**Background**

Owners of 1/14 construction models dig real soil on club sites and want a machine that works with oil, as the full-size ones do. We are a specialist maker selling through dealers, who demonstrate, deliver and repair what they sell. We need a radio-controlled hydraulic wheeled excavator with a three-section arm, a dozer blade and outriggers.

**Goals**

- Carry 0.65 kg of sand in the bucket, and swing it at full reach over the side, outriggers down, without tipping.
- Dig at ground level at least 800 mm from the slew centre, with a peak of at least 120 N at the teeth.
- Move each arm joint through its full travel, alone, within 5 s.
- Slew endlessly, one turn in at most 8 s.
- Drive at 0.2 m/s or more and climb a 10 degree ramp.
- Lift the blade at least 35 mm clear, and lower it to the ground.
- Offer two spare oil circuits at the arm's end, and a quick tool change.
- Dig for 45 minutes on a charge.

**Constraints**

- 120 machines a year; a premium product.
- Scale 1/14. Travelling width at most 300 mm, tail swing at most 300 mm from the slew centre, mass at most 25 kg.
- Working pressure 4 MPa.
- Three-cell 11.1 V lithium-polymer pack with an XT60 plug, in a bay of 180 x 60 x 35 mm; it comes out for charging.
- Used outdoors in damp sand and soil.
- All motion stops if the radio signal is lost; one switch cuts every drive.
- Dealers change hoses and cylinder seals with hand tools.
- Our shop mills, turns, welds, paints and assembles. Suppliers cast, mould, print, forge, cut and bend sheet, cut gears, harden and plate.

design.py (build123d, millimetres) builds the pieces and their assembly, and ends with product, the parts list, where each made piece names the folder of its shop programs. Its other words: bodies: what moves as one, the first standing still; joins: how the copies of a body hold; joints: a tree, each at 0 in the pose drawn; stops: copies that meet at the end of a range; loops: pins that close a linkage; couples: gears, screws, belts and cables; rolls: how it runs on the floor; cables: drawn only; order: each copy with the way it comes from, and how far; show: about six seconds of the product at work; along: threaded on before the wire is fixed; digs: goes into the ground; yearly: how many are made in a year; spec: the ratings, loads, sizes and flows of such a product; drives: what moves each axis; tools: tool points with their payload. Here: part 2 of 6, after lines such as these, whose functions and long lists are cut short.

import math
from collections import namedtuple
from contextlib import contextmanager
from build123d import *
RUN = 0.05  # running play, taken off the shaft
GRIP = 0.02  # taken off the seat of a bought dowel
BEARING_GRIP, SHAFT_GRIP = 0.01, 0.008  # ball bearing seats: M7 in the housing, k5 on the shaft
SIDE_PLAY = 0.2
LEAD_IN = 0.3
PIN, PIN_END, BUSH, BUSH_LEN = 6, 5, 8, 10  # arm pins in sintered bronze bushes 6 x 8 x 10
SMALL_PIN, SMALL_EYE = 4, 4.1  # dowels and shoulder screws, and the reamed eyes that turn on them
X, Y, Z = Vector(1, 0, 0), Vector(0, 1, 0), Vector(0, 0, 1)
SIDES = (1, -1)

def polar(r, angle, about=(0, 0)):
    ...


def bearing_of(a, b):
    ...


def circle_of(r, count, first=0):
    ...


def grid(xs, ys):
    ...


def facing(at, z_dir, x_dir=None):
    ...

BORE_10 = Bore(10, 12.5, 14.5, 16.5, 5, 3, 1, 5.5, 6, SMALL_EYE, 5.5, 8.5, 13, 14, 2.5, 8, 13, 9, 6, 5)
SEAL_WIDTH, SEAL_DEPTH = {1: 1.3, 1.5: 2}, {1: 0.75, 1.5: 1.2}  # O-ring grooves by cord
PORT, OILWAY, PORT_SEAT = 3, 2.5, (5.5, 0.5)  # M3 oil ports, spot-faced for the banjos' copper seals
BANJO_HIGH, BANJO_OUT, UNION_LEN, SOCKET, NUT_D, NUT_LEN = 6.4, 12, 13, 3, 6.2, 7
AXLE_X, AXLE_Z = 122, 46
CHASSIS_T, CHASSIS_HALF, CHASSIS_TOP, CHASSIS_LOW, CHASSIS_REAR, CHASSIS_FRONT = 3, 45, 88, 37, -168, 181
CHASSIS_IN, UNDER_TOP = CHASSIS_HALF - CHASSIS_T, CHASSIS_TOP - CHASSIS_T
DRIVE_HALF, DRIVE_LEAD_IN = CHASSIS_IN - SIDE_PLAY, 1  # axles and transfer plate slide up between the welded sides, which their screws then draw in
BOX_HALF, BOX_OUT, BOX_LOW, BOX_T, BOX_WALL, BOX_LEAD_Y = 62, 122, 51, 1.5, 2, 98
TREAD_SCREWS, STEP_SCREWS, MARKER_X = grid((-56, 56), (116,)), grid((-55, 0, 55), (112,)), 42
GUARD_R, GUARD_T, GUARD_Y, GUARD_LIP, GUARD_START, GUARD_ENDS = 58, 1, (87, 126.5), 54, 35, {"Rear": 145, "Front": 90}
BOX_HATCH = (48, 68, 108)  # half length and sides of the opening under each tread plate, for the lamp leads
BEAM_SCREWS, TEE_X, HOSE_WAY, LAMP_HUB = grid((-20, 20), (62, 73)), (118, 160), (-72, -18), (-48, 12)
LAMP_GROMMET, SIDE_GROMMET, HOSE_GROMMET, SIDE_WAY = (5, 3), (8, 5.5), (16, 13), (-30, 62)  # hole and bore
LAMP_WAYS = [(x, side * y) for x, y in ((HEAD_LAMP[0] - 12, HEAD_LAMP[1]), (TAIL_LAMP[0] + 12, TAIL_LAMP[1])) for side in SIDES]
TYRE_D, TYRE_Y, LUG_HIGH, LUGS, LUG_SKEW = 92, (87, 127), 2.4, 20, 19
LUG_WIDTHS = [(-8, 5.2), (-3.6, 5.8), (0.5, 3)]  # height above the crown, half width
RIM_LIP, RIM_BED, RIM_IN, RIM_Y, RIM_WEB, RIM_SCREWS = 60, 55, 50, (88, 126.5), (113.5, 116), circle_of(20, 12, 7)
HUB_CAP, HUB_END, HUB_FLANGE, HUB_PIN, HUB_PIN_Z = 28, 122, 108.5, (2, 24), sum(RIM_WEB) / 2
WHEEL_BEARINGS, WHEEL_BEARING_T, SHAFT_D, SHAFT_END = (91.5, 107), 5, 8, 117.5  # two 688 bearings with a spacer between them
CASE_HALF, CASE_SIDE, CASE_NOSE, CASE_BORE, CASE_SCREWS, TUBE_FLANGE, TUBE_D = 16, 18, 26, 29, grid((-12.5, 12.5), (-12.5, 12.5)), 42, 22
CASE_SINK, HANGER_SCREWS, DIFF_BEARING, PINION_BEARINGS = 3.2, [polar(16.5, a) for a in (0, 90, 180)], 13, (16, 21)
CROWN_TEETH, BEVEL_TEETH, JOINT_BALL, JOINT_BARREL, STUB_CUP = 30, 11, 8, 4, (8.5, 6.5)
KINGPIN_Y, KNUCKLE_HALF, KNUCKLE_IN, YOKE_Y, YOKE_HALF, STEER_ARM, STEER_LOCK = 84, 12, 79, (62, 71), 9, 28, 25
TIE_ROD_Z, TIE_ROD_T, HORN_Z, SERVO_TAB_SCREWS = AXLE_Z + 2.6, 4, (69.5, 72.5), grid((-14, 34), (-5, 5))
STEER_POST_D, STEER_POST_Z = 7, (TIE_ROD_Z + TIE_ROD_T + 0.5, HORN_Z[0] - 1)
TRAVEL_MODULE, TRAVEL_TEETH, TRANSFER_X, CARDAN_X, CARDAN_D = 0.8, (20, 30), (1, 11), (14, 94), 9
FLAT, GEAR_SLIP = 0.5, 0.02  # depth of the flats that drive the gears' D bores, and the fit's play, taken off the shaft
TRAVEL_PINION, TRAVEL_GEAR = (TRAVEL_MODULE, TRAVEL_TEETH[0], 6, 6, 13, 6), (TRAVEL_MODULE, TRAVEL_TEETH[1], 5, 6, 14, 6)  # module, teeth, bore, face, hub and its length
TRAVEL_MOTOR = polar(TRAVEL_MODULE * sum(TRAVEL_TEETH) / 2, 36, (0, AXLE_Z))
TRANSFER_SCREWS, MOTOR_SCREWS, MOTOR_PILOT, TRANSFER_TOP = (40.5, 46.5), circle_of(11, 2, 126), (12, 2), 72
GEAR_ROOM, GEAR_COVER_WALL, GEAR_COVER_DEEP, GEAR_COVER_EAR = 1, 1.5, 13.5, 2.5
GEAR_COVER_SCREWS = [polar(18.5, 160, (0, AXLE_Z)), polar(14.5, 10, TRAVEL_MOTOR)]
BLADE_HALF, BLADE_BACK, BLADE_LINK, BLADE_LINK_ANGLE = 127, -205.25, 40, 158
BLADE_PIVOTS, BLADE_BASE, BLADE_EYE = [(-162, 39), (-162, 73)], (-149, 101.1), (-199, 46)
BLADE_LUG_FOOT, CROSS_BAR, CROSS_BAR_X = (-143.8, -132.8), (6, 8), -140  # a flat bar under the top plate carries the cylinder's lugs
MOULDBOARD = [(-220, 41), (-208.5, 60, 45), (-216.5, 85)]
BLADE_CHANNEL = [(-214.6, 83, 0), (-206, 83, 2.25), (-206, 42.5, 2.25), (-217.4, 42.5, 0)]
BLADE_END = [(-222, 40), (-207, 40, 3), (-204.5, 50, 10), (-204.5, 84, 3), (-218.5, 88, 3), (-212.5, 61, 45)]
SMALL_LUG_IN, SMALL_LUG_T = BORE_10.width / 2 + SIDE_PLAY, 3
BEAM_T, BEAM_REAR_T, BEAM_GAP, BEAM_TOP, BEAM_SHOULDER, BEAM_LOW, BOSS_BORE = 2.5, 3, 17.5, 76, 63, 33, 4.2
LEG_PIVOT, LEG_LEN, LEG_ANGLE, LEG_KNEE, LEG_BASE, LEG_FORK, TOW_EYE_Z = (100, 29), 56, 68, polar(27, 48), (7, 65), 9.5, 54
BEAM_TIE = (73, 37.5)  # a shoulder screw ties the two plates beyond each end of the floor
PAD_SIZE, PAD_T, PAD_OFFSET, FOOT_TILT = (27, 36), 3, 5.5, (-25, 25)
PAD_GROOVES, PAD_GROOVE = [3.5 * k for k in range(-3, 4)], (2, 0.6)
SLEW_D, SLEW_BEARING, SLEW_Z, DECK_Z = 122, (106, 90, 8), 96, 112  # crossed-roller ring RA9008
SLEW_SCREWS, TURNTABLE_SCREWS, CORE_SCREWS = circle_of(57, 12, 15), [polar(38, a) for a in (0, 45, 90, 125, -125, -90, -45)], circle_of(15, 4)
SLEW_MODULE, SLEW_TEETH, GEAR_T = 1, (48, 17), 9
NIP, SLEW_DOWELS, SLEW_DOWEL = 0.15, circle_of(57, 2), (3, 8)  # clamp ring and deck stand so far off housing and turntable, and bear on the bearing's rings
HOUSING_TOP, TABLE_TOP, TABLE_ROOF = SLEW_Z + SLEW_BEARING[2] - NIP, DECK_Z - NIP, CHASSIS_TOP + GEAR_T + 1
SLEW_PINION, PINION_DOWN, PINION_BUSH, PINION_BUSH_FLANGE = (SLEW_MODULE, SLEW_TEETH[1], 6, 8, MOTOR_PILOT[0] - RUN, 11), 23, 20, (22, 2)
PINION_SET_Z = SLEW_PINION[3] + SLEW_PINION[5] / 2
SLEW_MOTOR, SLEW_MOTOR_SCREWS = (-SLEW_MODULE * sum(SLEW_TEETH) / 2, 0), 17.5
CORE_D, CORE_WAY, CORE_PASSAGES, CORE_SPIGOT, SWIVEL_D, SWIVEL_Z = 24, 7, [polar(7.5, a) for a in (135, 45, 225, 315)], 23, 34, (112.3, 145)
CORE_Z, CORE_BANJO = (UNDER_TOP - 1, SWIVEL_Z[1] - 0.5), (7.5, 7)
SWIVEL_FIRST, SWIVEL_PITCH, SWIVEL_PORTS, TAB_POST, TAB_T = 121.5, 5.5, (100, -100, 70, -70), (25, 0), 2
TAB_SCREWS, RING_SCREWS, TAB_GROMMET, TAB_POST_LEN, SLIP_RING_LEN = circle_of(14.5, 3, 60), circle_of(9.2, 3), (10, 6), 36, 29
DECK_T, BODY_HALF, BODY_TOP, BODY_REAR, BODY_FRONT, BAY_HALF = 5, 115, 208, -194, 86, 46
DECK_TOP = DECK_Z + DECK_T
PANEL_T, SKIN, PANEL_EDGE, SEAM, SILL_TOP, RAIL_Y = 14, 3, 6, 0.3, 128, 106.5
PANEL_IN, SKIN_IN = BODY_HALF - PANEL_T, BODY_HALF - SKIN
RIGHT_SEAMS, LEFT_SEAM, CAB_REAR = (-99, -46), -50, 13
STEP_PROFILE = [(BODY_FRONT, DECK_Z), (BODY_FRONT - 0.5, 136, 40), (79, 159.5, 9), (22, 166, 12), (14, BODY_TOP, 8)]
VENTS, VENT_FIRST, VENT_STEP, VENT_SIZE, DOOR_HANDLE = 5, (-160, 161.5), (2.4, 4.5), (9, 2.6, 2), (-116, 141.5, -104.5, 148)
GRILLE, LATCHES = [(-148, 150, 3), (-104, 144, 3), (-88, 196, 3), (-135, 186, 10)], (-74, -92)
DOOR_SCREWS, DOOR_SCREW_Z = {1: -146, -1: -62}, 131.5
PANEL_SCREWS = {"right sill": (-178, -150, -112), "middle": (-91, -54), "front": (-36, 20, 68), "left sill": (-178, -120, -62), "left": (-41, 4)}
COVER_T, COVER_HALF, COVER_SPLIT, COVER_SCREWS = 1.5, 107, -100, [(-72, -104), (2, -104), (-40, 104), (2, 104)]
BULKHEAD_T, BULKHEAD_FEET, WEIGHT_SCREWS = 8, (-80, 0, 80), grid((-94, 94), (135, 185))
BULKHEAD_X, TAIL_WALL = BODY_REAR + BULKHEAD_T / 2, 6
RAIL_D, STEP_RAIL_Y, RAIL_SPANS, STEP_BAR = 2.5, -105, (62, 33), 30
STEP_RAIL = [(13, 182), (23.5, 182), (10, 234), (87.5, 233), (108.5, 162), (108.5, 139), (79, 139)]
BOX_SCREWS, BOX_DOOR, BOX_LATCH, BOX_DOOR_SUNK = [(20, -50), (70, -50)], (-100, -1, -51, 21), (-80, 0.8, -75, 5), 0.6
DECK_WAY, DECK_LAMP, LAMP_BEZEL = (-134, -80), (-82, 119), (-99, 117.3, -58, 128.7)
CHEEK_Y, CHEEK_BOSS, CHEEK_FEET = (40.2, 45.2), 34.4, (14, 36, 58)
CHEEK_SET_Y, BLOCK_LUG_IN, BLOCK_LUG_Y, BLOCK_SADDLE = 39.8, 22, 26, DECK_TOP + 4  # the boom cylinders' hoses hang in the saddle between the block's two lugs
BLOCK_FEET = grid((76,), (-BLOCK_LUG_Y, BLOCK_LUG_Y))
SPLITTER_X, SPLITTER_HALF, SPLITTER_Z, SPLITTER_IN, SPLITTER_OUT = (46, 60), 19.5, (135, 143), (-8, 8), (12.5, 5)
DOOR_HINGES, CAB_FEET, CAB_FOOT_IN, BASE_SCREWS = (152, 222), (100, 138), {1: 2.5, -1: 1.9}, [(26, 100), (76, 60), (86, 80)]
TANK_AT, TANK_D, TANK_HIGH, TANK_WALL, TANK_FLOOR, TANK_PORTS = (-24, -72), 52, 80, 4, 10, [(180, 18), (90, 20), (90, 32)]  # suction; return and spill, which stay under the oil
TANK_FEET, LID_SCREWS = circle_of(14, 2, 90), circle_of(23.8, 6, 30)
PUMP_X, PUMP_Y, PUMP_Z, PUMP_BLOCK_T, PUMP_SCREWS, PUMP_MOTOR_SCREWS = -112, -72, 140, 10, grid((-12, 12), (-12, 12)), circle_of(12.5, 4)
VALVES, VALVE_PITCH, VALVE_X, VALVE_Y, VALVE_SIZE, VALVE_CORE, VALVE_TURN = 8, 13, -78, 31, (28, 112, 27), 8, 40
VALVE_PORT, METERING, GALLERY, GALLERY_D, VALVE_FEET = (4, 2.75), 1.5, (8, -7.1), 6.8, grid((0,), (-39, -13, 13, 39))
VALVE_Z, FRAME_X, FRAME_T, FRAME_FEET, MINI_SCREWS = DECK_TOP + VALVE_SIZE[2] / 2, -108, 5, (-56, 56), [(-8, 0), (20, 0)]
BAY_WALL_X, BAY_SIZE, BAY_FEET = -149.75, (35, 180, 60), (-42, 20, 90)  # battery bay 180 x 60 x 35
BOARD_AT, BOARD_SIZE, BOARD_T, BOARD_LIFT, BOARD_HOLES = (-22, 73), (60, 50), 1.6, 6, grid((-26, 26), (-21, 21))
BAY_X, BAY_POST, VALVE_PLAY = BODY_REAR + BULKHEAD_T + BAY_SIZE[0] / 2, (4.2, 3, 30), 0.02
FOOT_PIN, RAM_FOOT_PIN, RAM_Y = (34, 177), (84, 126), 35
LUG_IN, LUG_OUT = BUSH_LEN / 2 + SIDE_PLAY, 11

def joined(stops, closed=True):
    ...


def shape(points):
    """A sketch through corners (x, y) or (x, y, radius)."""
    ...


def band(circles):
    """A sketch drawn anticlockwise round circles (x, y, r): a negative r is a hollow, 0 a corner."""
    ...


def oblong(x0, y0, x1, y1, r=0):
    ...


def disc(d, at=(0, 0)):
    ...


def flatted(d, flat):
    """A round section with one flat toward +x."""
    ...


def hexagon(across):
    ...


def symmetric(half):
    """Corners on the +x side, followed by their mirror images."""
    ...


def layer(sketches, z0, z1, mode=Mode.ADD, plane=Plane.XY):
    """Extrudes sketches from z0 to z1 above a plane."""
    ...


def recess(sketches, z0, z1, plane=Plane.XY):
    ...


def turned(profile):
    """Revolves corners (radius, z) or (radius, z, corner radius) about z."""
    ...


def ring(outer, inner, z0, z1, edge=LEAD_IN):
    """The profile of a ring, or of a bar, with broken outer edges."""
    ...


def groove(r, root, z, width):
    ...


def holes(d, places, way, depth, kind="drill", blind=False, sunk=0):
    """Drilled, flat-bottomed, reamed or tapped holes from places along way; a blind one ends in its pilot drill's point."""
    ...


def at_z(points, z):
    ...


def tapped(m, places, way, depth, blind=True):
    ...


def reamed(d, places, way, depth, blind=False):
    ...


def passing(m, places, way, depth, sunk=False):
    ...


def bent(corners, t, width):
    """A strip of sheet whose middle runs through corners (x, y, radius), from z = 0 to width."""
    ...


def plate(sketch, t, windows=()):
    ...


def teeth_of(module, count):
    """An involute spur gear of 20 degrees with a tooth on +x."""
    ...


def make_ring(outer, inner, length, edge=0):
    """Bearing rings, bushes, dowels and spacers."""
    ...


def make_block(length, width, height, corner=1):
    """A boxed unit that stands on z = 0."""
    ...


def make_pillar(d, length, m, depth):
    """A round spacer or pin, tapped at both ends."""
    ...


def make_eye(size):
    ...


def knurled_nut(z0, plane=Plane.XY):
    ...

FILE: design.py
def make_small_rod_eye():
    return make_eye(BORE_10)


# ---- Chassis, welded from laser-cut steel
def make_chassis_side():
    notch = TUBE_D / 2 + 0.2
    arch = lambda x: [(x - notch, CHASSIS_LOW, 1), (x - notch, AXLE_Z + notch, notch), (x + notch, AXLE_Z + notch, notch), (x + notch, CHASSIS_LOW, 1)]
    outline = [(CHASSIS_REAR, 32, 3), (-152, 32, 3), (-145, CHASSIS_LOW, 3), *arch(-AXLE_X), *arch(AXLE_X), (143, CHASSIS_LOW, 3), (150, 29, 3), (166, 29, 3), (CHASSIS_FRONT, 38), (CHASSIS_FRONT, UNDER_TOP), (CHASSIS_REAR, UNDER_TOP)]
    with BuildPart() as side:
        plate(shape(outline), CHASSIS_T, [oblong(-154.5, TIE_ROD_Z - 1, -143.5, TIE_ROD_Z + TIE_ROD_T + 1, 1.5), disc(SIDE_GROMMET[0], SIDE_WAY)])
        passing(3, at_z([(x + u, AXLE_Z + v) for x in (-AXLE_X, AXLE_X) for u, v in HANGER_SCREWS] + grid([sum(TRANSFER_X) / 2], TRANSFER_SCREWS), CHASSIS_T), -Z, CHASSIS_T)
        tapped(3, at_z(BLADE_PIVOTS, CHASSIS_T), -Z, CHASSIS_T, blind=False)
    return side.part


def both_sides(points):
    return [(x, side * y) for side in SIDES for x, y in points]


def make_chassis_top():
    half = [(CHASSIS_FRONT, CHASSIS_HALF), (BOX_HALF, CHASSIS_HALF, 2), (BOX_HALF, BOX_OUT), (-BOX_HALF, BOX_OUT), (-BOX_HALF, CHASSIS_HALF, 2), (CHASSIS_REAR, CHASSIS_HALF), (CHASSIS_REAR, 20), (-144, 20, 3)]
    with BuildPart() as top:
        plate(shape([*half, *((p[0], -p[1], *p[2:]) for p in reversed(half))]), CHASSIS_T,
              [disc(HOSE_GROMMET[0], HOSE_WAY), oblong(-AXLE_X - 10.3, -10.4, -AXLE_X + 10.3, 30.4, 0.5), *(disc(LAMP_GROMMET[0], p) for p in LAMP_WAYS),
               *(oblong(-BOX_HATCH[0], side * BOX_HATCH[1], BOX_HATCH[0], side * BOX_HATCH[2], 6) for side in SIDES)])
        reamed(CORE_SPIGOT, [(0, 0, CHASSIS_T)], -Z, CHASSIS_T)
        reamed(SLEW_DOWEL[0] - GRIP, at_z(SLEW_DOWELS, CHASSIS_T), -Z, CHASSIS_T)
        tapped(3, at_z(SLEW_SCREWS, CHASSIS_T), -Z, CHASSIS_T, blind=False)
        tapped(2.5, [(v - AXLE_X, u, CHASSIS_T) for u, v in SERVO_TAB_SCREWS], -Z, CHASSIS_T, blind=False)
        tapped(2.5, at_z(both_sides(TREAD_SCREWS), CHASSIS_T), -Z, CHASSIS_T, blind=False)
        passing(3, at_z(CORE_SCREWS, CHASSIS_T), -Z, CHASSIS_T)
    return top.part


def make_grommet(hole, bore, sheet):
    """The sheet lies between its lips, from z = 0."""
    lip = hole / 2 + 0.8
    with BuildPart() as grommet:
        turned([(bore / 2, -1), (lip, -1), (lip, 0), (hole / 2, 0), (hole / 2, sheet), (lip, sheet), (lip, sheet + 1), (bore / 2, sheet + 1)])
    return grommet.part


def make_lamp_hub():
    """Stands on two pads of foam tape."""
    with BuildPart() as hub:
        add(make_block(30, 12, 8))
        recess(oblong(-10, -6, 10, 6), 0, 1)
    return hub.part


def make_chassis_front():
    with BuildPart() as front:
        plate(oblong(-CHASSIS_IN, 38, CHASSIS_IN, UNDER_TOP), CHASSIS_T, [oblong(-39, 41.5, 39, 55.5, 3)])
        passing(3, at_z(BEAM_SCREWS + symmetric([LEG_BASE]), CHASSIS_T), -Z, CHASSIS_T)
    return front.part


def make_chassis_rear():
    return make_plate(shape(symmetric([(CHASSIS_IN, 32), (CHASSIS_IN, UNDER_TOP), (26, UNDER_TOP), (26, 37, 4)])), CHASSIS_T)


def make_side_box():
    with BuildPart() as box:
        bent([(BOX_OUT - BOX_WALL / 2, UNDER_TOP), (BOX_OUT - BOX_WALL / 2, BOX_LOW + BOX_WALL / 2, 1.5 * BOX_WALL), (CHASSIS_HALF, BOX_LOW + BOX_WALL / 2)], BOX_WALL, 2 * (BOX_HALF - BOX_T))
        tapped(2, [(y, BOX_LOW, BOX_HALF - BOX_T + x) for x, y in STEP_SCREWS], Y, BOX_WALL, blind=False)
        holes(LAMP_GROMMET[0], [(BOX_LEAD_Y, BOX_LOW, BOX_HALF - BOX_T + side * MARKER_X) for side in SIDES], Y, BOX_WALL)
    return box.part


def arc_strip(r, first, last):
    """The corners of a strip rolled to an arc of less than a half turn."""
    half = (last - first) / 2
    return [polar(r, first), (*polar(r / math.cos(math.radians(half)), first + half), r), polar(r, last)]


def sector(inner, outer, first, last):
    ends = lambda r: [Vector(*polar(r, a)) for a in (first, (first + last) / 2, last)]
    return Face(joined([tuple(ends(outer)), tuple(reversed(ends(inner)))]))


def make_mudguard(end):
    with BuildPart() as guard:
        bent(arc_strip(GUARD_R, GUARD_START, end), GUARD_T, GUARD_Y[1] - GUARD_Y[0])
    return guard.part


def make_mudguard_stay():
    outer, reach = GUARD_R + GUARD_T / 2, AXLE_X - BOX_HALF
    corner, top = polar(GUARD_LIP, GUARD_START), polar(outer, GUARD_START + 8)
    with BuildPart() as stay:
        layer([sector(GUARD_LIP, outer, GUARD_START, GUARD_START + 25), shape([corner, (reach, corner[1] - 4), (reach, top[1]), top])], 0, BOX_T)
    return stay.part


# ---- Wheels and axles; z is the axle's line
def make_tyre():
    middle, half, r = sum(TYRE_Y) / 2, (TYRE_Y[1] - TYRE_Y[0]) / 2, TYRE_D / 2
    with BuildPart() as tread:
        turned([(r - 7, 2 - half), (r - 5, -half), (r - 2.2, -half), (r - 0.6, 1.6 - half), (r, -half / 2), (r, half / 2), (r - 0.6, half - 1.6), (r - 2.2, half), (r - 5, half), (r - 7, half - 2)])
    lean = math.tan(math.radians(LUG_SKEW)) * half
    outline = lambda side, x, w: Plane.YZ.offset(x).location * shape([(-w, 0), (w, 0), (lean + w - 0.5, side * (half + 0.5)), (lean - w + 0.5, side * (half + 0.5))]).outer_wire()
    lugs = [Rot(0, 0, 360 * (k + (side > 0) / 2) / LUGS) * Solid.make_loft([outline(side, r + x, w) for x, w in LUG_WIDTHS], ruled=True) for side in SIDES for k in range(LUGS)]
    with BuildPart() as tyre:
        add(lugs)
        add(tread.part, mode=Mode.INTERSECT)
        turned([(RIM_BED / 2, 1 - half), (r - LUG_HIGH, 1 - half, 4), (r - LUG_HIGH, half - 1, 4), (RIM_LIP / 2, half - 1), (RIM_LIP / 2, half - 2), (RIM_BED / 2, half - 2)])
    return tyre.part


def make_rim():
    with BuildPart() as rim:
        turned([(RIM_IN / 2, RIM_Y[0]), (RIM_BED / 2 - 0.5, RIM_Y[0]), (RIM_BED / 2, RIM_Y[0] + 1), (RIM_BED / 2, TYRE_Y[1] - 2), (RIM_LIP / 2, TYRE_Y[1] - 2), (RIM_LIP / 2, RIM_Y[1] - LEAD_IN), (RIM_LIP / 2 - LEAD_IN, RIM_Y[1]),
                (RIM_IN / 2 + 1, RIM_Y[1]), (RIM_IN / 2, RIM_Y[1] - 1.5), (RIM_IN / 2 - 1.5, RIM_WEB[1], 1), (HUB_CAP / 2, RIM_WEB[1]), (HUB_CAP / 2, RIM_WEB[0]), (RIM_IN / 2, RIM_WEB[0], 0.8)])
        passing(2.5, at_z(RIM_SCREWS, RIM_WEB[1]), -Z, RIM_WEB[1] - RIM_WEB[0])
    return rim.part


def make_hub():
    """A cross pin drives and holds it; the rim's web covers the pin's ends."""
    nose, cap = WHEEL_BEARINGS[1], (HUB_CAP - 2 * RUN) / 2
    with BuildPart() as hub:
        turned([(0, nose), (5.2, nose), (5.2, nose + 0.5), (9, nose + 0.5), (9, HUB_FLANGE), (23.5, HUB_FLANGE), (23.5, RIM_WEB[0]), (cap, RIM_WEB[0]), (cap, HUB_END, 1.2), (0, HUB_END)])
        reamed(SHAFT_D, [(0, 0, nose)], Z, SHAFT_END - nose + 0.5, blind=True)
        tapped(2.5, at_z(RIM_SCREWS, RIM_WEB[0]), -Z, RIM_WEB[0] - HUB_FLANGE, blind=False)
        for side in SIDES:
            reamed(HUB_PIN[0], [(side * cap, 0, HUB_PIN_Z)], -side * X, cap - SHAFT_D / 2 + 0.5)
    return hub.part


def wheel_seat():
    r = SHAFT_D / 2
    return [(5, WHEEL_BEARINGS[0]), (r + SHAFT_GRIP / 2, WHEEL_BEARINGS[0]), (r + SHAFT_GRIP / 2, WHEEL_BEARINGS[1]), (r - 0.01, WHEEL_BEARINGS[1] + 0.5), (r - 0.01, SHAFT_END - LEAD_IN), (r - LEAD_IN, SHAFT_END), (0, SHAFT_END)]


def hub_pin_hole():
    reamed(HUB_PIN[0] - GRIP, [(SHAFT_D / 2, 0, HUB_PIN_Z)], -X, SHAFT_D)


def make_bearing_spacer():
    return make_ring(SHAFT_D + 2.5, SHAFT_D + 0.1, WHEEL_BEARINGS[1] - WHEEL_BEARINGS[0] - 2 * WHEEL_BEARING_T, 0)


def flat_on(r, z0, z1):
    recess(oblong(r, -6, 8, 6), z0, z1)


DIFF_END = [(0, 7), (2.7, 7), (2.97, 7.3), (2.97, 20)]


def make_half_shaft():
    with BuildPart() as shaft:
        turned([*DIFF_END, (5, 22), *wheel_seat()])
        flat_on(2.47, 7, 18.5)
        hub_pin_hole()
    return shaft.part


def make_dogbone():
    """Its forked ball carries the barrel of a universal joint on the kingpin's line."""
    neck, reach = 2.25, 3.35
    with BuildPart() as shaft:
        turned([*DIFF_END, (JOINT_BALL / 2, 21), (JOINT_BALL / 2, KINGPIN_Y - 10), (neck, KINGPIN_Y - 8), (neck, KINGPIN_Y - reach), (6, KINGPIN_Y, JOINT_BALL / 2), (neck, KINGPIN_Y + reach), (0, KINGPIN_Y + reach)])
        flat_on(2.47, 7, 18.5)
        recess(oblong(-1.1, -5, 1.1, 5), KINGPIN_Y - 3, KINGPIN_Y + reach)
        reamed(JOINT_BARREL, [(JOINT_BALL / 2, 0, KINGPIN_Y)], -X, JOINT_BALL)
    return shaft.part


def make_joint_barrel():
    with BuildPart() as barrel:
        turned(ring(JOINT_BARREL - RUN, 0, -3.2, 3.2, 0.2))
        holes(2.1, [(0, JOINT_BARREL / 2, 0)], -Y, JOINT_BARREL)
    return barrel.part


def make_stub_axle():
    mouth = KINGPIN_Y - 2.5
    with BuildPart() as stub:
        turned([(0, mouth + STUB_CUP[1]), (STUB_CUP[0] / 2, mouth + STUB_CUP[1]), (STUB_CUP[0] / 2, mouth), (6.25, mouth), (6.25, WHEEL_BEARINGS[0] - 1), (5, WHEEL_BEARINGS[0] - 1), *wheel_seat()])
        reamed(2, [(0, 6.25, KINGPIN_Y)], -Y, 12.5)
        hub_pin_hole()
    return stub.part


def make_axle_case():
    with BuildPart() as case:
        layer(shape([(-CASE_SIDE, -CASE_SIDE, 4), (CASE_SIDE, -CASE_SIDE, 4), (CASE_NOSE, -11, 2), (CASE_NOSE, 11, 2), (CASE_SIDE, CASE_SIDE, 4), (-CASE_SIDE, CASE_SIDE, 4)]), -CASE_HALF, CASE_HALF)
        recess(disc(CASE_BORE), -CASE_HALF, CASE_HALF)
        holes(10, [(CASE_NOSE, 0, 0)], -X, 13.2)
        recess(disc(11 - BEARING_GRIP), PINION_BEARINGS[0], CASE_NOSE, Plane.YZ)
        tapped(2.5, [(CASE_NOSE, 0, 7.4)], -X, 5)
        for side in SIDES:
            tapped(3, at_z(CASE_SCREWS, side * CASE_HALF), -side * Z, 8.7)
    return case.part


def make_axle_housing(steered):
    spigot, seat = (CASE_BORE - RUN) / 2, DIFF_BEARING + 5
    end = [(TUBE_D / 2, YOKE_Y[0]), (6.98, YOKE_Y[0]), (6.98, YOKE_Y[1] - LEAD_IN), (6.7, YOKE_Y[1]), (4.25, YOKE_Y[1]), (4.25, seat + 1)] if steered else \
          [(TUBE_D / 2, WHEEL_BEARINGS[1] - LEAD_IN), (TUBE_D / 2 - LEAD_IN, WHEEL_BEARINGS[1]), (8 - BEARING_GRIP / 2, WHEEL_BEARINGS[1]), (8 - BEARING_GRIP / 2, WHEEL_BEARINGS[0]), (6, WHEEL_BEARINGS[0]), (6, seat + 1)]
    with BuildPart() as axle:
        turned([(9.5 - BEARING_GRIP / 2, DIFF_BEARING), (spigot - LEAD_IN, DIFF_BEARING), (spigot, DIFF_BEARING + LEAD_IN), (spigot, CASE_HALF), (TUBE_FLANGE / 2 + 1, CASE_HALF), (TUBE_FLANGE / 2 + 1, DRIVE_HALF - DRIVE_LEAD_IN), (TUBE_FLANGE / 2 + 1 - DRIVE_LEAD_IN / 2, DRIVE_HALF), (TUBE_D / 2, DRIVE_HALF),
                *end, (7.5, seat + 1), (7.5, seat), (9.5 - BEARING_GRIP / 2, seat)])
        holes(7, at_z(CASE_SCREWS, DRIVE_HALF), -Z, CASE_SINK, "flat", blind=True)
        passing(3, at_z(CASE_SCREWS, DRIVE_HALF - CASE_SINK), -Z, DRIVE_HALF - CASE_SINK - CASE_HALF)
        tapped(3, at_z(circle_of(16.5, 4), DRIVE_HALF), -Z, 6)
        if steered:
            tapped(3, [(6.98, 0, sum(YOKE_Y) / 2)], -X, 3.2, blind=False)
    return axle.part


def make_yoke():
    """Carries the kingpins; sketched as (height, distance along the axle)."""
    gap, end = KNUCKLE_HALF + SIDE_PLAY, KINGPIN_Y + 5
    with BuildPart() as yoke:
        layer(shape(symmetric([(gap + 4, YOKE_Y[0], 5), (gap + 4, end, 1), (gap, end, 0.5), (gap, YOKE_Y[1], 3.2)])), -YOKE_HALF, YOKE_HALF)
        reamed(14, [(0, YOKE_Y[0], 0)], Y, YOKE_Y[1] - YOKE_Y[0])
        passing(3, [(0, sum(YOKE_Y) / 2, YOKE_HALF)], -Z, 2.5)
        for side in SIDES:
            reamed(SMALL_EYE, [(side * (gap + 4), KINGPIN_Y, 0)], -side * X, 4)
    return yoke.part


def make_knuckle():
    with BuildPart() as knuckle:
        layer(oblong(-11, -KNUCKLE_HALF, 11, KNUCKLE_HALF, 6), KNUCKLE_IN, WHEEL_BEARINGS[1])
        arm = [(-STEER_ARM - 3.5, 2.5), (-11, 2.5, 2.7), (-11, 5.5), (-10, 5.5)]
        layer(shape([*arm, *((p[0], -p[1], *p[2:]) for p in reversed(arm))]), KNUCKLE_IN, KINGPIN_Y + 2.5)
        recess(disc(14), KNUCKLE_IN, WHEEL_BEARINGS[0])
        recess(disc(16 - BEARING_GRIP), *WHEEL_BEARINGS)
        for side in SIDES:
            tapped(3, [(0, side * KNUCKLE_HALF, KINGPIN_Y)], -side * Y, 5.3, blind=False)
        tapped(3, [(-STEER_ARM, 2.5, KINGPIN_Y - 1.2)], -Y, 5, blind=False)
    return knuckle.part


def make_tie_rod():
    reach = KINGPIN_Y - 1.2
    with BuildPart() as rod:
        layer([oblong(-2.5, -reach, 2.5, reach), disc(7.4, (0, reach)), disc(7.4, (0, -reach)), oblong(-4, -4, 4, 4, 1)], 0, TIE_ROD_T)
        reamed(SMALL_EYE, at_z([(0, reach), (0, -reach)], TIE_ROD_T), -Z, TIE_ROD_T)
        holes(4.5, [(0, 0, TIE_ROD_T)], -Z, TIE_ROD_T)
    return rod.part


def make_shoulder_screw(shoulder):
    """z = 0 is the shoulder's seat."""
    with BuildPart() as screw:
        turned([(0, -4), (1.2, -4), (1.5, -3.7), (1.5, 0), (SMALL_PIN / 2, 0), (SMALL_PIN / 2, shoulder), (3, shoulder), (3, shoulder + 2.7), (2.7, shoulder + 3), (0, shoulder + 3)])
        recess(hexagon(2), shoulder + 1, shoulder + 3)
    return screw.part


def make_differential():
    with BuildPart() as carrier:
        turned([(0, -18), (5, -18), (5, -DIFF_BEARING), (6.3, -DIFF_BEARING), (6.3, -12), (9.5, -11), (9.5, 4.4), (13.5, 5.6), (13.5, 10), (6.3, 12), (6.3, DIFF_BEARING), (5, DIFF_BEARING), (5, 18), (0, 18)])
        recess(flatted(6, 2.5), 6, 18)
        recess(flatted(6, 2.5), -18, -6)
    return carrier.part


def make_bevel_pinion():
    with BuildPart() as pinion:
        turned([(0, 9.8), (3.5, 9.8), (4.8, 13.8), (3.3, 15), (3.3, PINION_BEARINGS[0]), (2.5, PINION_BEARINGS[0]), (2.5, 36), (0, 36)])
        flat_on(2, CASE_NOSE + 1, 36)
    return pinion.part


def make_cardan():
    length = CARDAN_X[1] - CARDAN_X[0]
    r = CARDAN_D / 2
    end = [(r, 0), (r, 11), (3, 12.5), (3, 14.5), (r, 16), (r, 21), (3.2, 22)]
    with BuildPart() as shaft:
        turned([(0, 0), *end, *((r, length - z) for r, z in reversed(end)), (0, length)])
        recess(disc(5), 0, 9)
        recess(disc(5), length - 9, length)
        tapped(3, [(r, 0, 4), (r, 0, length - 4)], -X, 2.6, blind=False)
    return shaft.part


def round_the_gears(room):
    """Circles that stand so far off the tips of the two travel gears."""
    return [(*at, TRAVEL_MODULE * (count + 2) / 2 + room) for at, count in zip((TRAVEL_MOTOR, (0, AXLE_Z)), TRAVEL_TEETH)]


def make_transfer_plate():
    """Its belly closes the gear cover."""
    t, belly = TRANSFER_X[1] - TRANSFER_X[0], round_the_gears(GEAR_ROOM + GEAR_COVER_WALL)[1][2]
    half = [(belly, AXLE_Z - belly, 5.5), (belly + 6, CHASSIS_LOW, 6), (DRIVE_HALF, CHASSIS_LOW, 1), (DRIVE_HALF, TRANSFER_TOP - 3 * DRIVE_LEAD_IN), (DRIVE_HALF - DRIVE_LEAD_IN, TRANSFER_TOP)]
    with BuildPart() as wall:
        plate(shape(symmetric(half)), t)
        reamed(11 - BEARING_GRIP, [(0, AXLE_Z, t)], -Z, t)
        holes(MOTOR_PILOT[0] + 0.1, [(*TRAVEL_MOTOR, t)], -Z, t)
        passing(3, [(TRAVEL_MOTOR[0] + u, TRAVEL_MOTOR[1] + v, 0) for u, v in MOTOR_SCREWS], Z, t, sunk=True)
        tapped(2.5, at_z(GEAR_COVER_SCREWS, 0), Z, 5.5)
        for side in SIDES:
            tapped(3, [(side * DRIVE_HALF, z, t / 2) for z in TRANSFER_SCREWS], -side * X, 6)
    return wall.part


def make_gear_cover():
    """Keeps grease in the travel gears, and sand and fingers out; z = 0 lies on the transfer plate."""
    outside = round_the_gears(GEAR_ROOM + GEAR_COVER_WALL)
    with BuildPart() as cover:
        layer(band(outside), -GEAR_COVER_DEEP - GEAR_COVER_WALL, 0)
        layer([band([(x, y, 6), (*screw, 3.2)]) for (x, y, _), screw in zip(outside, reversed(GEAR_COVER_SCREWS))], -GEAR_COVER_EAR, 0)
        recess(band(round_the_gears(GEAR_ROOM)), -GEAR_COVER_DEEP, 0)
        holes(CARDAN_D + 0.6, [(0, AXLE_Z, -GEAR_COVER_DEEP)], -Z, GEAR_COVER_WALL)
        passing(2.5, at_z(GEAR_COVER_SCREWS, 0), -Z, GEAR_COVER_EAR)
    return cover.part


def make_transfer_shaft():
    end, seat, gear_end = CARDAN_X[0] + 8, (TRAVEL_GEAR[2] - GEAR_SLIP) / 2, TRANSFER_X[0] - 0.5
    with BuildPart() as shaft:
        turned([(0, -end), (2.2, -end), (seat, LEAD_IN - end), (seat, gear_end), (2.5, TRANSFER_X[0]), (2.5, TRANSFER_X[1]), (3.3, TRANSFER_X[1]), (3.3, CARDAN_X[0]), (2.5, CARDAN_X[0]), (2.5, end - LEAD_IN), (2.2, end), (0, end)])
        flat_on(seat - FLAT, -end, gear_end)
        flat_on(2.5 - FLAT, CARDAN_X[0] + 1, end)
    return shaft.part


def d_bore(bore):
    return flatted(bore, bore / 2 - FLAT)


def make_gear(module, count, bore, face, hub_d, hub):
    """Teeth from z = 0 to face, then a hub. The broached D bore carries the torque; the set screw only keeps the gear on its shaft."""
    with BuildPart() as gear:
        layer(teeth_of(module, count), 0, face)
        layer(disc(hub_d), face, face + hub)
        recess(d_bore(bore), 0, face + hub)
        tapped(3, [(hub_d / 2, 0, face + hub / 2)], -X, (hub_d - bore) / 2 + FLAT + 0.1, blind=False)
    return gear.part


def make_gearmotor(flange=False):
    """Planetary gearbox 28 mm with a 380 motor, its face at z = 0."""
    with BuildPart() as motor:
        turned([(3.05, 0), (14, 0), (14, 32), (13.6, 32), (13.6, 64), (12.6, 65), (5, 65), (5, 68), (0, 68), (0, 6), (3.05, 6)])
        layer(disc(MOTOR_PILOT[0]), -MOTOR_PILOT[1], 0)
        if flange:
            recess(disc(28), 0, 3)
            layer(oblong(-9, -SLEW_MOTOR_SCREWS - 3.5, 9, SLEW_MOTOR_SCREWS + 3.5, 8), 0, 3)
            passing(3, [(0, side * SLEW_MOTOR_SCREWS, 3) for side in SIDES], -Z, 3)
        else:
            tapped(3, at_z(MOTOR_SCREWS, 0), Z, 6.5, blind=False)
        recess(disc(6.1), -MOTOR_PILOT[1], 3)
    return motor.part


def make_motor_shaft(length=23):
    with BuildPart() as shaft:
        layer(disc(6 - GEAR_SLIP), -length, 5.8)
        flat_on((6 - GEAR_SLIP) / 2 - FLAT, -length, -4)
    return shaft.part


def make_servo(length, width, height, offset, tab_z, tab_reach, tab_screws, spline_d):
    """A hobby servo's case: its output face at z = 0, its body below, the output at x = 0."""
    middle = length / 2 - offset
    with BuildPart() as case:
        layer(oblong(-offset, -width / 2, length - offset, width / 2, 1), -height, 0)
        layer(oblong(middle - tab_reach, -width / 2, middle + tab_reach, width / 2, 1), -tab_z - 2, -tab_z)
        recess(disc(spline_d + 0.1), -5, 0)
        recess([disc(2.9 if width > 15 else 2.2, p) for p in tab_screws], -tab_z - 2, -tab_z)
    return case.part

def spline(d=6, teeth=25):
    """A servo's spline; the standard one has 25 teeth."""
    return shape([polar(d / 2 - 0.2 * (k % 2), 180 * k / teeth) for k in range(2 * teeth)])


def make_steering_output():
    with BuildPart() as output:
        layer(spline(), -4.8, 4)
        tapped(3, [(0, 0, 4)], -Z, 5.5, blind=False)
    return output.part


def make_servo_horn():
    t = HORN_Z[1] - HORN_Z[0]
    with BuildPart() as horn:
        layer(band([(0, 0, 5.5), (STEER_ARM, 0, 3.5)]), 0, t)
        recess(Rot(0, 0, 90) * spline(), 0, t - 1)
        recess(disc(3.2), 0, t)
        passing(3, [(STEER_ARM, 0, t)], -Z, t)
    return horn.part


# ---- Blade and outriggers
def blade_pins():
    return [polar(BLADE_LINK, BLADE_LINK_ANGLE, p) for p in BLADE_PIVOTS]


def make_strip(corners, t, width):
    with BuildPart() as strip:
        bent(corners, t, width)
    return strip.part


def make_blade_bracket():
    with BuildPart() as bracket:
        plate(shape([(BLADE_BACK, 44), (-194, 44, 4), (-192, 80, 8), (-178, 92, 2), (-178, 97, 2), (-194, 96, 3), (BLADE_BACK, 91, 2)]), CHASSIS_T)
        tapped(3, at_z(blade_pins(), CHASSIS_T), -Z, CHASSIS_T, blind=False)
    return bracket.part


def make_lug(circles, t, d=SMALL_PIN - GRIP):
    """A plate with a reamed hole in the first of its circles."""
    with BuildPart() as lug:
        plate(band(circles), t)
        reamed(d, [(*circles[0][:2], t)], -Z, t)
    return lug.part


def make_blade_link():
    with BuildPart() as link:
        plate(band([(0, 0, 5), (BLADE_LINK, 0, 5)]), 4)
        reamed(SMALL_EYE, at_z([(0, 0), (BLADE_LINK, 0)], 4), -Z, 4)
    return link.part


def beam_outline(top):
    return shape(symmetric([(74, BEAM_LOW, 12), (LEG_PIVOT[0] + 7, LEG_PIVOT[1] - 9.5, 5), (LEG_PIVOT[0] + 7, 50, 5), (BEAM_SHOULDER, top, 3)]))


def beam_pins():
    return [(side * y, z) for side in SIDES for y, z in (LEG_PIVOT, LEG_BASE, BEAM_TIE)]


def make_beam_rear_plate():
    with BuildPart() as rear:
        plate(beam_outline(CHASSIS_TOP - 1), BEAM_REAR_T, [oblong(-39, 41.5, 39, 55.5, 3)])
        tapped(3, at_z(beam_pins() + BEAM_SCREWS, BEAM_REAR_T), -Z, BEAM_REAR_T, blind=False)
    return rear.part


def make_beam_front_plate():
    with BuildPart() as front:
        plate(beam_outline(BEAM_TOP), BEAM_T)
        reamed(SMALL_EYE, at_z(beam_pins(), BEAM_T), -Z, BEAM_T)
        tapped(2.5, [(0, TOW_EYE_Z, BEAM_T)], -Z, BEAM_T, blind=False)
    return front.part


def make_leg():
    half = BEAM_GAP / 2 - SIDE_PLAY
    with BuildPart() as leg:
        layer(band([(0, 0, 6.5), (28, -62, -60), (LEG_LEN, 0, 4.5), (*LEG_KNEE, 5)]), -half, half)
        recess(oblong(-12, -SMALL_LUG_IN, LEG_KNEE[0] + 9, SMALL_LUG_IN, 3.1), -30, -LEG_FORK, Plane.XZ)
        recess(oblong(LEG_LEN - 12, -SMALL_LUG_IN, LEG_LEN + 10, SMALL_LUG_IN, 3.1), -30, 10, Plane.XZ)
        reamed(SMALL_EYE, [(0, 0, half)], -Z, 2 * half)
        reamed(SMALL_PIN - GRIP, at_z([LEG_KNEE, (LEG_LEN, 0)], half), -Z, 2 * half)
    return leg.part


def make_foot_pad():
    length, width = PAD_SIZE
    with BuildPart() as pad:
        plate(oblong(-length / 2, -width / 2, length / 2, width / 2, 1), PAD_T)
        recess([oblong(u - PAD_GROOVE[0] / 2, -width, u + PAD_GROOVE[0] / 2, width) for u in PAD_GROOVES], PAD_T - PAD_GROOVE[1], PAD_T)
    return pad.part


def make_eye_bolt():
    with BuildPart() as bolt:
        turned([(0, -2.5), (1.25, -2.5), (1.25, 0), (3, 0), (3, 1.5), (1.6, 3.4), (0, 3.4)])
        add(Pos(0, 0, 7.2) * Rot(90, 0, 0) * Solid.make_torus(3.8, 1.2))
    return bolt.part


# ---- Slew
def make_slew_housing():
    seat, top = SLEW_BEARING[0] / 2, HOUSING_TOP
    with BuildPart() as housing:
        turned([(seat - 2.5, CHASSIS_TOP), (SLEW_D / 2, CHASSIS_TOP), (SLEW_D / 2, top), (seat + LEAD_IN, top), (seat, top - LEAD_IN), (seat, SLEW_Z), (seat - 2.5, SLEW_Z)])
        passing(3, at_z(SLEW_SCREWS, top), -Z, top - CHASSIS_TOP)
        reamed(SLEW_DOWEL[0], at_z(SLEW_DOWELS, CHASSIS_TOP), Z, SLEW_DOWEL[1] - CHASSIS_T + 1, blind=True)
    return housing.part


def make_turntable():
    seat, top = SLEW_BEARING[1] / 2, TABLE_TOP
    with BuildPart() as table:
        turned([(43, SLEW_Z - 2.5), (seat + 2.5, SLEW_Z - 2.5), (seat + 2.5, SLEW_Z), (seat, SLEW_Z), (seat, top - 0.5), (seat - 0.5, top), (18, top), (18, TABLE_ROOF), (43, TABLE_ROOF)])
        holes(PINION_BUSH_FLANGE[0] + 0.25, [(*SLEW_MOTOR, top)], -Z, PINION_BUSH_FLANGE[1], "flat", blind=True)
        reamed(PINION_BUSH, [(*SLEW_MOTOR, top)], -Z, top - TABLE_ROOF)
        tapped(4, at_z(TURNTABLE_SCREWS, top), -Z, 8.2)
        tapped(3, at_z([(SLEW_MOTOR[0], side * SLEW_MOTOR_SCREWS) for side in SIDES], top), -Z, 7)
        tapped(3, [(*TAB_POST, top)], -Z, 9.5)
    return table.part


def make_pinion_bush():
    """The slew pinion's hub runs in it just above the teeth, and it centres the gearmotor; z = 0 is the motor's face. The cross hole is for the set screw's key."""
    r, bore, low, (flange, t) = (PINION_BUSH - GRIP) / 2, MOTOR_PILOT[0] / 2, TABLE_ROOF - TABLE_TOP, PINION_BUSH_FLANGE
    with BuildPart() as bush:
        turned([(bore + LEAD_IN, low), (r - LEAD_IN, low), (r, low + LEAD_IN), (r, -t), (flange / 2, -t), (flange / 2, 0), (bore + LEAD_IN, 0), (bore, -LEAD_IN), (bore, low + LEAD_IN)])
        passing(3, [(r, 0, PINION_SET_Z - PINION_DOWN)], -X, r - bore + 0.5)
    return bush.part


def make_slew_gear():
    with BuildPart() as gear:
        layer(teeth_of(SLEW_MODULE, SLEW_TEETH[0]), 0, GEAR_T)
        recess(disc(CORE_SPIGOT), 0, GEAR_T)
        passing(3, at_z(CORE_SCREWS, GEAR_T), -Z, GEAR_T)
    return gear.part


def swivel_levels():
    return [SWIVEL_FIRST + k * SWIVEL_PITCH for k in range(4)]


def swivel_seals():
    return [SWIVEL_FIRST + (k - 0.5) * SWIVEL_PITCH for k in range(5)]


def make_swivel_core():
    """Its spigot centres it and the slew gear in the chassis. Four oil passages, plugged at the top, lead to four ring grooves; the cables pass through the middle."""
    base, r, spigot, (low, top) = CHASSIS_TOP + GEAR_T, (CORE_D - 2 * RUN) / 2, (CORE_SPIGOT - RUN) / 2, CORE_Z
    grooves = sorted([(z, CORE_D / 2 - SEAL_DEPTH[1.5], SEAL_WIDTH[1.5]) for z in swivel_seals()] + [(z, r - 0.8, 1.5) for z in swivel_levels()])
    with BuildPart() as core:
        turned([(CORE_WAY / 2, low), (spigot - LEAD_IN, low), (spigot, low + LEAD_IN), (spigot, base), (17.5, base), (17.5, SWIVEL_Z[0] - 0.2), (r, SWIVEL_Z[0] - 0.2),
                *(p for z, root, width in grooves for p in groove(r, root, z, width)), (r, top - 1), (r - 0.4, top), (CORE_WAY / 2, top)])
        tapped(3, at_z(CORE_SCREWS, base), Z, 6)
        for z, way in ((low, Z), (top, -Z)):
            holes(4.2, at_z(CORE_PASSAGES, z), way, (top - low) / 2 + 0.25, blind=True)
            tapped(5, at_z(CORE_PASSAGES, z), way, 5.2)
        for p, z in zip(CORE_PASSAGES, swivel_levels()):
            holes(1.4, [(*polar(r - 0.8, bearing_of((0, 0), p)), z)], -Vector(*p).normalized(), 3)
    return core.part


def make_core_banjo():
    """An M5 banjo with a socket bolt; its outlet points along +x."""
    d, high = CORE_BANJO
    outlet = Plane((0, 0, high / 2), x_dir=Y, z_dir=X)
    with BuildPart() as banjo:
        layer(disc(5), -4, 0)
        layer(disc(d), 0, high)
        layer(disc(d - 0.5), high, high + 2)
        recess(hexagon(3), high, high + 2)
        layer(disc(4.8), 0, BANJO_OUT - NUT_LEN, plane=outlet)
        knurled_nut(BANJO_OUT - NUT_LEN, outlet)
        recess(disc(1.5), 0, BANJO_OUT, outlet)
        recess(disc(1.5), -4, high / 2)
    return banjo.part


def make_swivel_body():
    with BuildPart() as body:
        turned([(CORE_D / 2 + 0.5, SWIVEL_Z[0]), (SWIVEL_D / 2, SWIVEL_Z[0]), (SWIVEL_D / 2, SWIVEL_Z[1]), (CORE_D / 2, SWIVEL_Z[1]), (CORE_D / 2, SWIVEL_Z[0] + 1.5)])
        tapped(2, at_z(TAB_SCREWS, SWIVEL_Z[1]), -Z, 4.7)
        for angle, z in zip(SWIVEL_PORTS, swivel_levels()):
            holes(1.5, [(*polar(SWIVEL_D / 2, angle), z)], Vector(*polar(-1, angle)), 5.2)
            holes(PORT, [(*polar(SWIVEL_D / 2, angle), z)], Vector(*polar(-1, angle)), 3, "tap", blind=True)
    return body.part


def make_torque_tab():
    """Takes the swivel's body round; a rubber grommet on the post lets it follow the core."""
    with BuildPart() as tab:
        plate(band([(0, 0, SWIVEL_D / 2), (*TAB_POST, TAB_GROMMET[0] / 2 + 2.5)]), TAB_T, [disc(8), disc(TAB_GROMMET[0], TAB_POST)])
        passing(2, at_z(TAB_SCREWS, TAB_T), -Z, TAB_T)
        tapped(2, at_z(RING_SCREWS, TAB_T), -Z, TAB_T, blind=False)
    return tab.part


def make_slip_ring():
    with BuildPart() as stator:
        turned([(3.55, 0), (12, 0), (12, 2), (6.25, 2), (6.25, SLIP_RING_LEN), (0, SLIP_RING_LEN), (0, 12), (3.55, 12)])
        passing(2, at_z(RING_SCREWS, 2), -Z, 2)
    return stator.part


def make_lifting_lug():
    return make_plate(band([(0, 8, 5.5), (-7, 0, 0), (7, 0, 0)]), CHASSIS_T, [disc(6, (0, 8))])


def make_blade_cylinder_lug():
    """Its hollow flank clears the cylinder's cap."""
    back, front = BLADE_LUG_FOOT
    return make_lug([(*BLADE_BASE, 4.5), (back - 3, 93, -3), (back, CHASSIS_TOP, 0), (front, CHASSIS_TOP, 0), (-141, 96, 6)], SMALL_LUG_T)


def make_cross_bar():
    return make_block(*CROSS_BAR, 2 * CHASSIS_IN, 0)


def make_box_end():
    return make_plate(shape([(CHASSIS_HALF, BOX_LOW), (BOX_OUT, BOX_LOW, 2 * BOX_WALL), (BOX_OUT, UNDER_TOP), (CHASSIS_HALF, UNDER_TOP)]), BOX_T)


def make_rear_mudguard():
    return make_mudguard(GUARD_ENDS["Rear"])


def make_rear_mudguard_lip():
    return make_plate(sector(GUARD_LIP, GUARD_R + GUARD_T / 2, GUARD_START, GUARD_ENDS["Rear"]), BOX_T)


def make_front_mudguard():
    return make_mudguard(GUARD_ENDS["Front"])


def make_front_mudguard_lip():
    return make_plate(sector(GUARD_LIP, GUARD_R + GUARD_T / 2, GUARD_START, GUARD_ENDS["Front"]), BOX_T)


def make_tread_plate():
    return make_screwed_plate(oblong(-BOX_HALF, SLEW_D / 2 + 2, BOX_HALF, BOX_OUT, 1), 1, 2.5, TREAD_SCREWS)


def make_step_plate():
    return make_screwed_plate(oblong(-BOX_HALF, 104, BOX_HALF, BOX_OUT + 4, 2), BOX_T, 2, STEP_SCREWS)


def make_slew_clamp_ring():
    return make_screwed_plate(disc(SLEW_D), 3, 3, SLEW_SCREWS, [disc(SLEW_BEARING[0] - 5)])


def make_slew_spacer():
    return make_ring(SLEW_BEARING[1] + 6, SLEW_BEARING[1] + 0.1, DECK_Z - SLEW_Z - SLEW_BEARING[2], LEAD_IN)


def make_slew_pinion():
    return make_gear(*SLEW_PINION)


def make_travel_pinion():
    return make_gear(*TRAVEL_PINION)


def make_travel_gear():
    return make_gear(*TRAVEL_GEAR)


def make_axle_tube():
    return make_axle_housing(False)


def make_steering_axle_tube():
    return make_axle_housing(True)


def make_steering_post():
    return make_pillar(STEER_POST_D, STEER_POST_Z[1] - STEER_POST_Z[0], 3, 5.8)


def make_mouldboard():
    return make_strip(MOULDBOARD, 2, 2 * BLADE_HALF)


def make_blade_back():
    return make_strip(BLADE_CHANNEL, BOX_T, 2 * BLADE_HALF)


def make_blade_eye_lug():
    return make_lug([(*BLADE_EYE, 4.5), (BLADE_BACK, 56, 0), (BLADE_BACK, 44, 0)], SMALL_LUG_T)


def make_blade_end():
    return make_plate(shape(BLADE_END), 2)


def make_beam_floor():
    return make_plate(oblong(-BEAM_GAP / 2, -BEAM_SHOULDER, BEAM_GAP / 2, BEAM_SHOULDER), BEAM_T)


def make_beam_top():
    return make_plate(oblong(0, 2 - BEAM_SHOULDER, math.hypot(BEAM_GAP + BEAM_T, CHASSIS_TOP - 1 - BEAM_TOP), BEAM_SHOULDER - 2), BOX_T)


def make_foot_lug():
    return make_lug([(0, 0, 4), (PAD_OFFSET, -6, 0), (PAD_OFFSET, 6, 0)], BORE_10.width, SMALL_EYE)


def make_beam_boss():
    return make_ring(7, BOSS_BORE, BEAM_GAP / 2 - SMALL_LUG_IN)


# ---- Upper body
def deck_screws():
    """M3 screws that come up through the deck."""
    rails = [(x, -RAIL_Y if "left" not in name else RAIL_Y) for name, xs in PANEL_SCREWS.items() for x in xs]
    return {"panels": rails, "bulkhead": grid([BULKHEAD_X], BULKHEAD_FEET), "cheeks": grid(CHEEK_FEET, (-CHEEK_SET_Y, CHEEK_SET_Y)), "block": BLOCK_FEET + grid([sum(SPLITTER_X) / 2], (-10, 10)), "box": BOX_SCREWS, "cab": BASE_SCREWS,
            "bay": [(BAY_X, side * (BAY_SIZE[1] + BAY_POST[0]) / 2) for side in SIDES],
            "tank": [(TANK_AT[0] + u, TANK_AT[1] + v) for u, v in TANK_FEET], "pump": grid([PUMP_X + PUMP_BLOCK_T / 2], (PUMP_Y - 15, PUMP_Y + 15)),
            "valves": [(VALVE_X + u, VALVE_Y + v) for u, v in VALVE_FEET], "frame": [(FRAME_X + FRAME_T / 2, VALVE_Y + v) for v in FRAME_FEET]}


def make_deck():
    edge = SKIN_IN - 0.2
    outline = [(BODY_REAR, -edge), (74, -edge), (74, -PANEL_IN + 0.2), (BODY_FRONT, -PANEL_IN + 0.2), (BODY_FRONT, -BAY_HALF), (93, 2 - BAY_HALF, 2), (93, edge, 4.3), (BODY_REAR, edge)]
    with BuildPart() as deck:
        plate(shape(outline), DECK_T, [disc(60), disc(29, SLEW_MOTOR), oblong(SLEW_MOTOR[0] - 9.5, -21.5, SLEW_MOTOR[0] + 20, 21.5, 4)])
        passing(4, at_z(TURNTABLE_SCREWS, DECK_T), -Z, DECK_T, sunk=True)
        passing(3, at_z([p for points in deck_screws().values() for p in points], 0), Z, DECK_T, sunk=True)
        tapped(3, at_z(grid([BAY_WALL_X + 7], BAY_FEET) + [(BOARD_AT[0] + u, BOARD_AT[1] + v) for u, v in BOARD_HOLES], DECK_T), -Z, DECK_T, blind=False)
        holes(LAMP_GROMMET[0], [(*DECK_WAY, DECK_T)], -Z, DECK_T)
    return deck.part


def make_cheek_right():
    with BuildPart() as cheek:
        layer(band([(6, DECK_TOP, 0), (93, DECK_TOP, 0), (*RAM_FOOT_PIN, 8.5), (68, 146, -8), (*FOOT_PIN, 10), (19, 184, 2)]), *CHEEK_Y)
        layer([disc(18, FOOT_PIN), oblong(9, DECK_TOP, 65, DECK_TOP + 9, 1)], CHEEK_BOSS, CHEEK_Y[0])
        reamed(PIN, [(*FOOT_PIN, CHEEK_Y[1])], -Z, CHEEK_Y[1] - CHEEK_BOSS)
        reamed(PIN, [(*RAM_FOOT_PIN, CHEEK_Y[1])], -Z, CHEEK_Y[1] - CHEEK_Y[0])
        tapped(3, [(x, DECK_TOP, CHEEK_SET_Y) for x in CHEEK_FEET], Y, 6)
        tapped(3, [(FOOT_PIN[0], FOOT_PIN[1] + 10, CHEEK_SET_Y)], -Y, 7.6, blind=False)
    return cheek.part


def make_cylinder_block():
    half = RAM_Y - LUG_IN
    with BuildPart() as block:
        layer(band([(66, DECK_TOP, 0), (92.5, DECK_TOP, 0), (*RAM_FOOT_PIN, 8.5), (69, 127, 3)]), -half, half)
        recess(oblong(60, BLOCK_SADDLE, 100, 140), -BLOCK_LUG_IN, BLOCK_LUG_IN)
        for side in SIDES:
            reamed(PIN, [(*RAM_FOOT_PIN, side * half)], -side * Z, half - BLOCK_LUG_IN)
        tapped(3, [(x, DECK_TOP, y) for x, y in BLOCK_FEET], Y, 6)
        tapped(3, [(RAM_FOOT_PIN[0] + 8.5, RAM_FOOT_PIN[1], side * BLOCK_LUG_Y) for side in SIDES], -X, 6.1, blind=False)
    return block.part


def make_splitter():
    """Feeds both boom cylinders from one valve through two cross galleries."""
    middle = sum(SPLITTER_X) / 2
    with BuildPart() as block:
        layer(oblong(SPLITTER_X[0], -SPLITTER_HALF, SPLITTER_X[1], SPLITTER_HALF, 1), DECK_TOP, SPLITTER_Z[1] + 4.5)
        for z, inlet, outlet in zip(SPLITTER_Z, SPLITTER_IN, SPLITTER_OUT):
            holes(4.2, [(middle, -SPLITTER_HALF, z)], Y, SPLITTER_HALF + max(inlet, outlet) + 0.5, blind=True)
            tapped(5, [(middle, -SPLITTER_HALF, z)], Y, 5)
            tapped(PORT, [(SPLITTER_X[1], side * outlet, z) for side in SIDES], -X, 5.6, blind=False)
            tapped(PORT, [(SPLITTER_X[0], inlet, z)], X, 5.6, blind=False)
        tapped(3, at_z(grid([middle], (-10, 10)), DECK_TOP), Z, 6)
    return block.part


def panel(outline, hollow, feet=(), rounded=True):
    """A side panel with a rounded upper edge, hollow inside, on a rail that stands on the deck."""
    with BuildPart() as blank:
        layer(shape(outline), PANEL_IN, BODY_HALF)
        if rounded:
            left, right, low = min(p[0] for p in outline), max(p[0] for p in outline), min(p[1] for p in outline)
            upright = lambda e: abs(e.center().X - left) < 0.01 or abs(e.center().X - right) < 0.01 and len(outline) == 4
            fillet([e for e in blank.faces().sort_by(Axis.Z)[-1].edges() if e.center().Y > low + 0.01 and not upright(e)], PANEL_EDGE)
    add(blank.part)
    recess([hollow, oblong(-200, 100, 76.2, DECK_TOP, 2.2)], PANEL_IN, SKIN_IN)
    if feet:
        tapped(3, [(x, DECK_TOP, RAIL_Y) for x in feet], Y, 5.8)


def upright(x0, x1, low):
    return [(x0 + SEAM, low), (x1 - SEAM, low), (x1 - SEAM, BODY_TOP), (x0 + SEAM, BODY_TOP)]


def cover_holes(x0, x1, side):
    tapped(2.5, [(x, BODY_TOP, abs(y)) for x, y in COVER_SCREWS if x0 < x < x1 and y * side < 0], -Y, 5.3)


def make_fixed_panel(x0, x1, feet, side):
    with BuildPart() as part:
        panel(upright(x0, x1, DECK_Z), oblong(x0 + 3, DECK_TOP + 9, x1 - 3, BODY_TOP - 8, 4.5), feet)
        cover_holes(x0, x1, side)
    return part.part if side > 0 else mirrored(part.part)


def make_front_panel():
    x0 = RIGHT_SEAMS[1]
    with BuildPart() as part:
        panel([(x0 + SEAM, DECK_Z), *STEP_PROFILE, (x0 + SEAM, BODY_TOP)], shape([(x0 + 3, 126, 4.5), (74, 126, 4.5), (70, 152, 4.5), (14, 158, 10), (6, 200, 4.5), (x0 + 3, 200, 4.5)]), PANEL_SCREWS["front"])
        cover_holes(x0, BODY_FRONT, 1)
        holes(RAIL_D + 0.1, [(STEP_RAIL[0][0] + 7, STEP_RAIL[0][1], -STEP_RAIL_Y), (STEP_RAIL[-1][0] + 7, STEP_RAIL[-1][1], -STEP_RAIL_Y)], -X, 7.5, blind=True)
    return part.part


def make_sill(x1, feet, side):
    at = DOOR_SCREWS[side]
    with BuildPart() as sill:
        layer(oblong(BODY_REAR + SEAM, DECK_Z, x1 - SEAM, SILL_TOP - SEAM), PANEL_IN, BODY_HALF)
        layer(oblong(at - 6, SILL_TOP - 2, at + 6, DOOR_SCREW_Z + 4, 2), PANEL_IN, SKIN_IN)
        recess(oblong(-200, 100, 0, DECK_TOP), PANEL_IN, SKIN_IN)
        tapped(3, [(x, DECK_TOP, RAIL_Y) for x in feet], Y, 5.8)
        tapped(2, [(at, DOOR_SCREW_Z, SKIN_IN)], -Z, 6)
    return sill.part if side > 0 else mirrored(sill.part)


def make_door(x1, side):
    length, high, skew = VENT_SIZE
    with BuildPart() as door:
        panel(upright(BODY_REAR, x1, SILL_TOP + SEAM), oblong(BODY_REAR + 3, 120, x1 - 3, BODY_TOP - 8, 4.5))
        if side > 0:
            slots = [Pos(VENT_FIRST[0] + k * VENT_STEP[0], VENT_FIRST[1] + k * VENT_STEP[1]) * shape([(0, 0, 0.8), (length, 0, 0.8), (length + skew, high, 0.8), (skew, high, 0.8)]) for k in range(VENTS)]
            recess([*slots, oblong(*DOOR_HANDLE, 0.8)], SKIN_IN, BODY_HALF)
        else:
            recess([oblong(x - 2.5, 146, x + 2.5, 153, 1.1) for x in LATCHES], SKIN_IN, BODY_HALF)
            recess(shape(GRILLE), BODY_HALF - 1, BODY_HALF)
            recess([oblong(-134 + 1.5 * k, 153 + 7 * k, -107 + 2.2 * k, 157 + 7 * k, 1.6) for k in range(4)], SKIN_IN, BODY_HALF)
        passing(2, [(DOOR_SCREWS[side], DOOR_SCREW_Z, BODY_HALF)], -Z, SKIN)
    return door.part if side > 0 else mirrored(door.part)


def make_grille():
    rows = [oblong(-137 + 0.8 * k, 153.5 + 3.5 * k, -106 + 1.1 * k, 155 + 3.5 * k, 0.5) for k in range(8)]
    return make_plate(Face(shape(GRILLE).outer_wire().offset_2d(-0.2)), 1, rows)


def box_door_seat():
    """On the step's slanted front: x across the machine, y up the slope."""
    low, high = (Vector(x, 0, z) for x, z, _ in STEP_PROFILE[1:3])
    return facing(low, Y.cross(high - low), Y) * Pos(0, 0, -BOX_DOOR_SUNK)
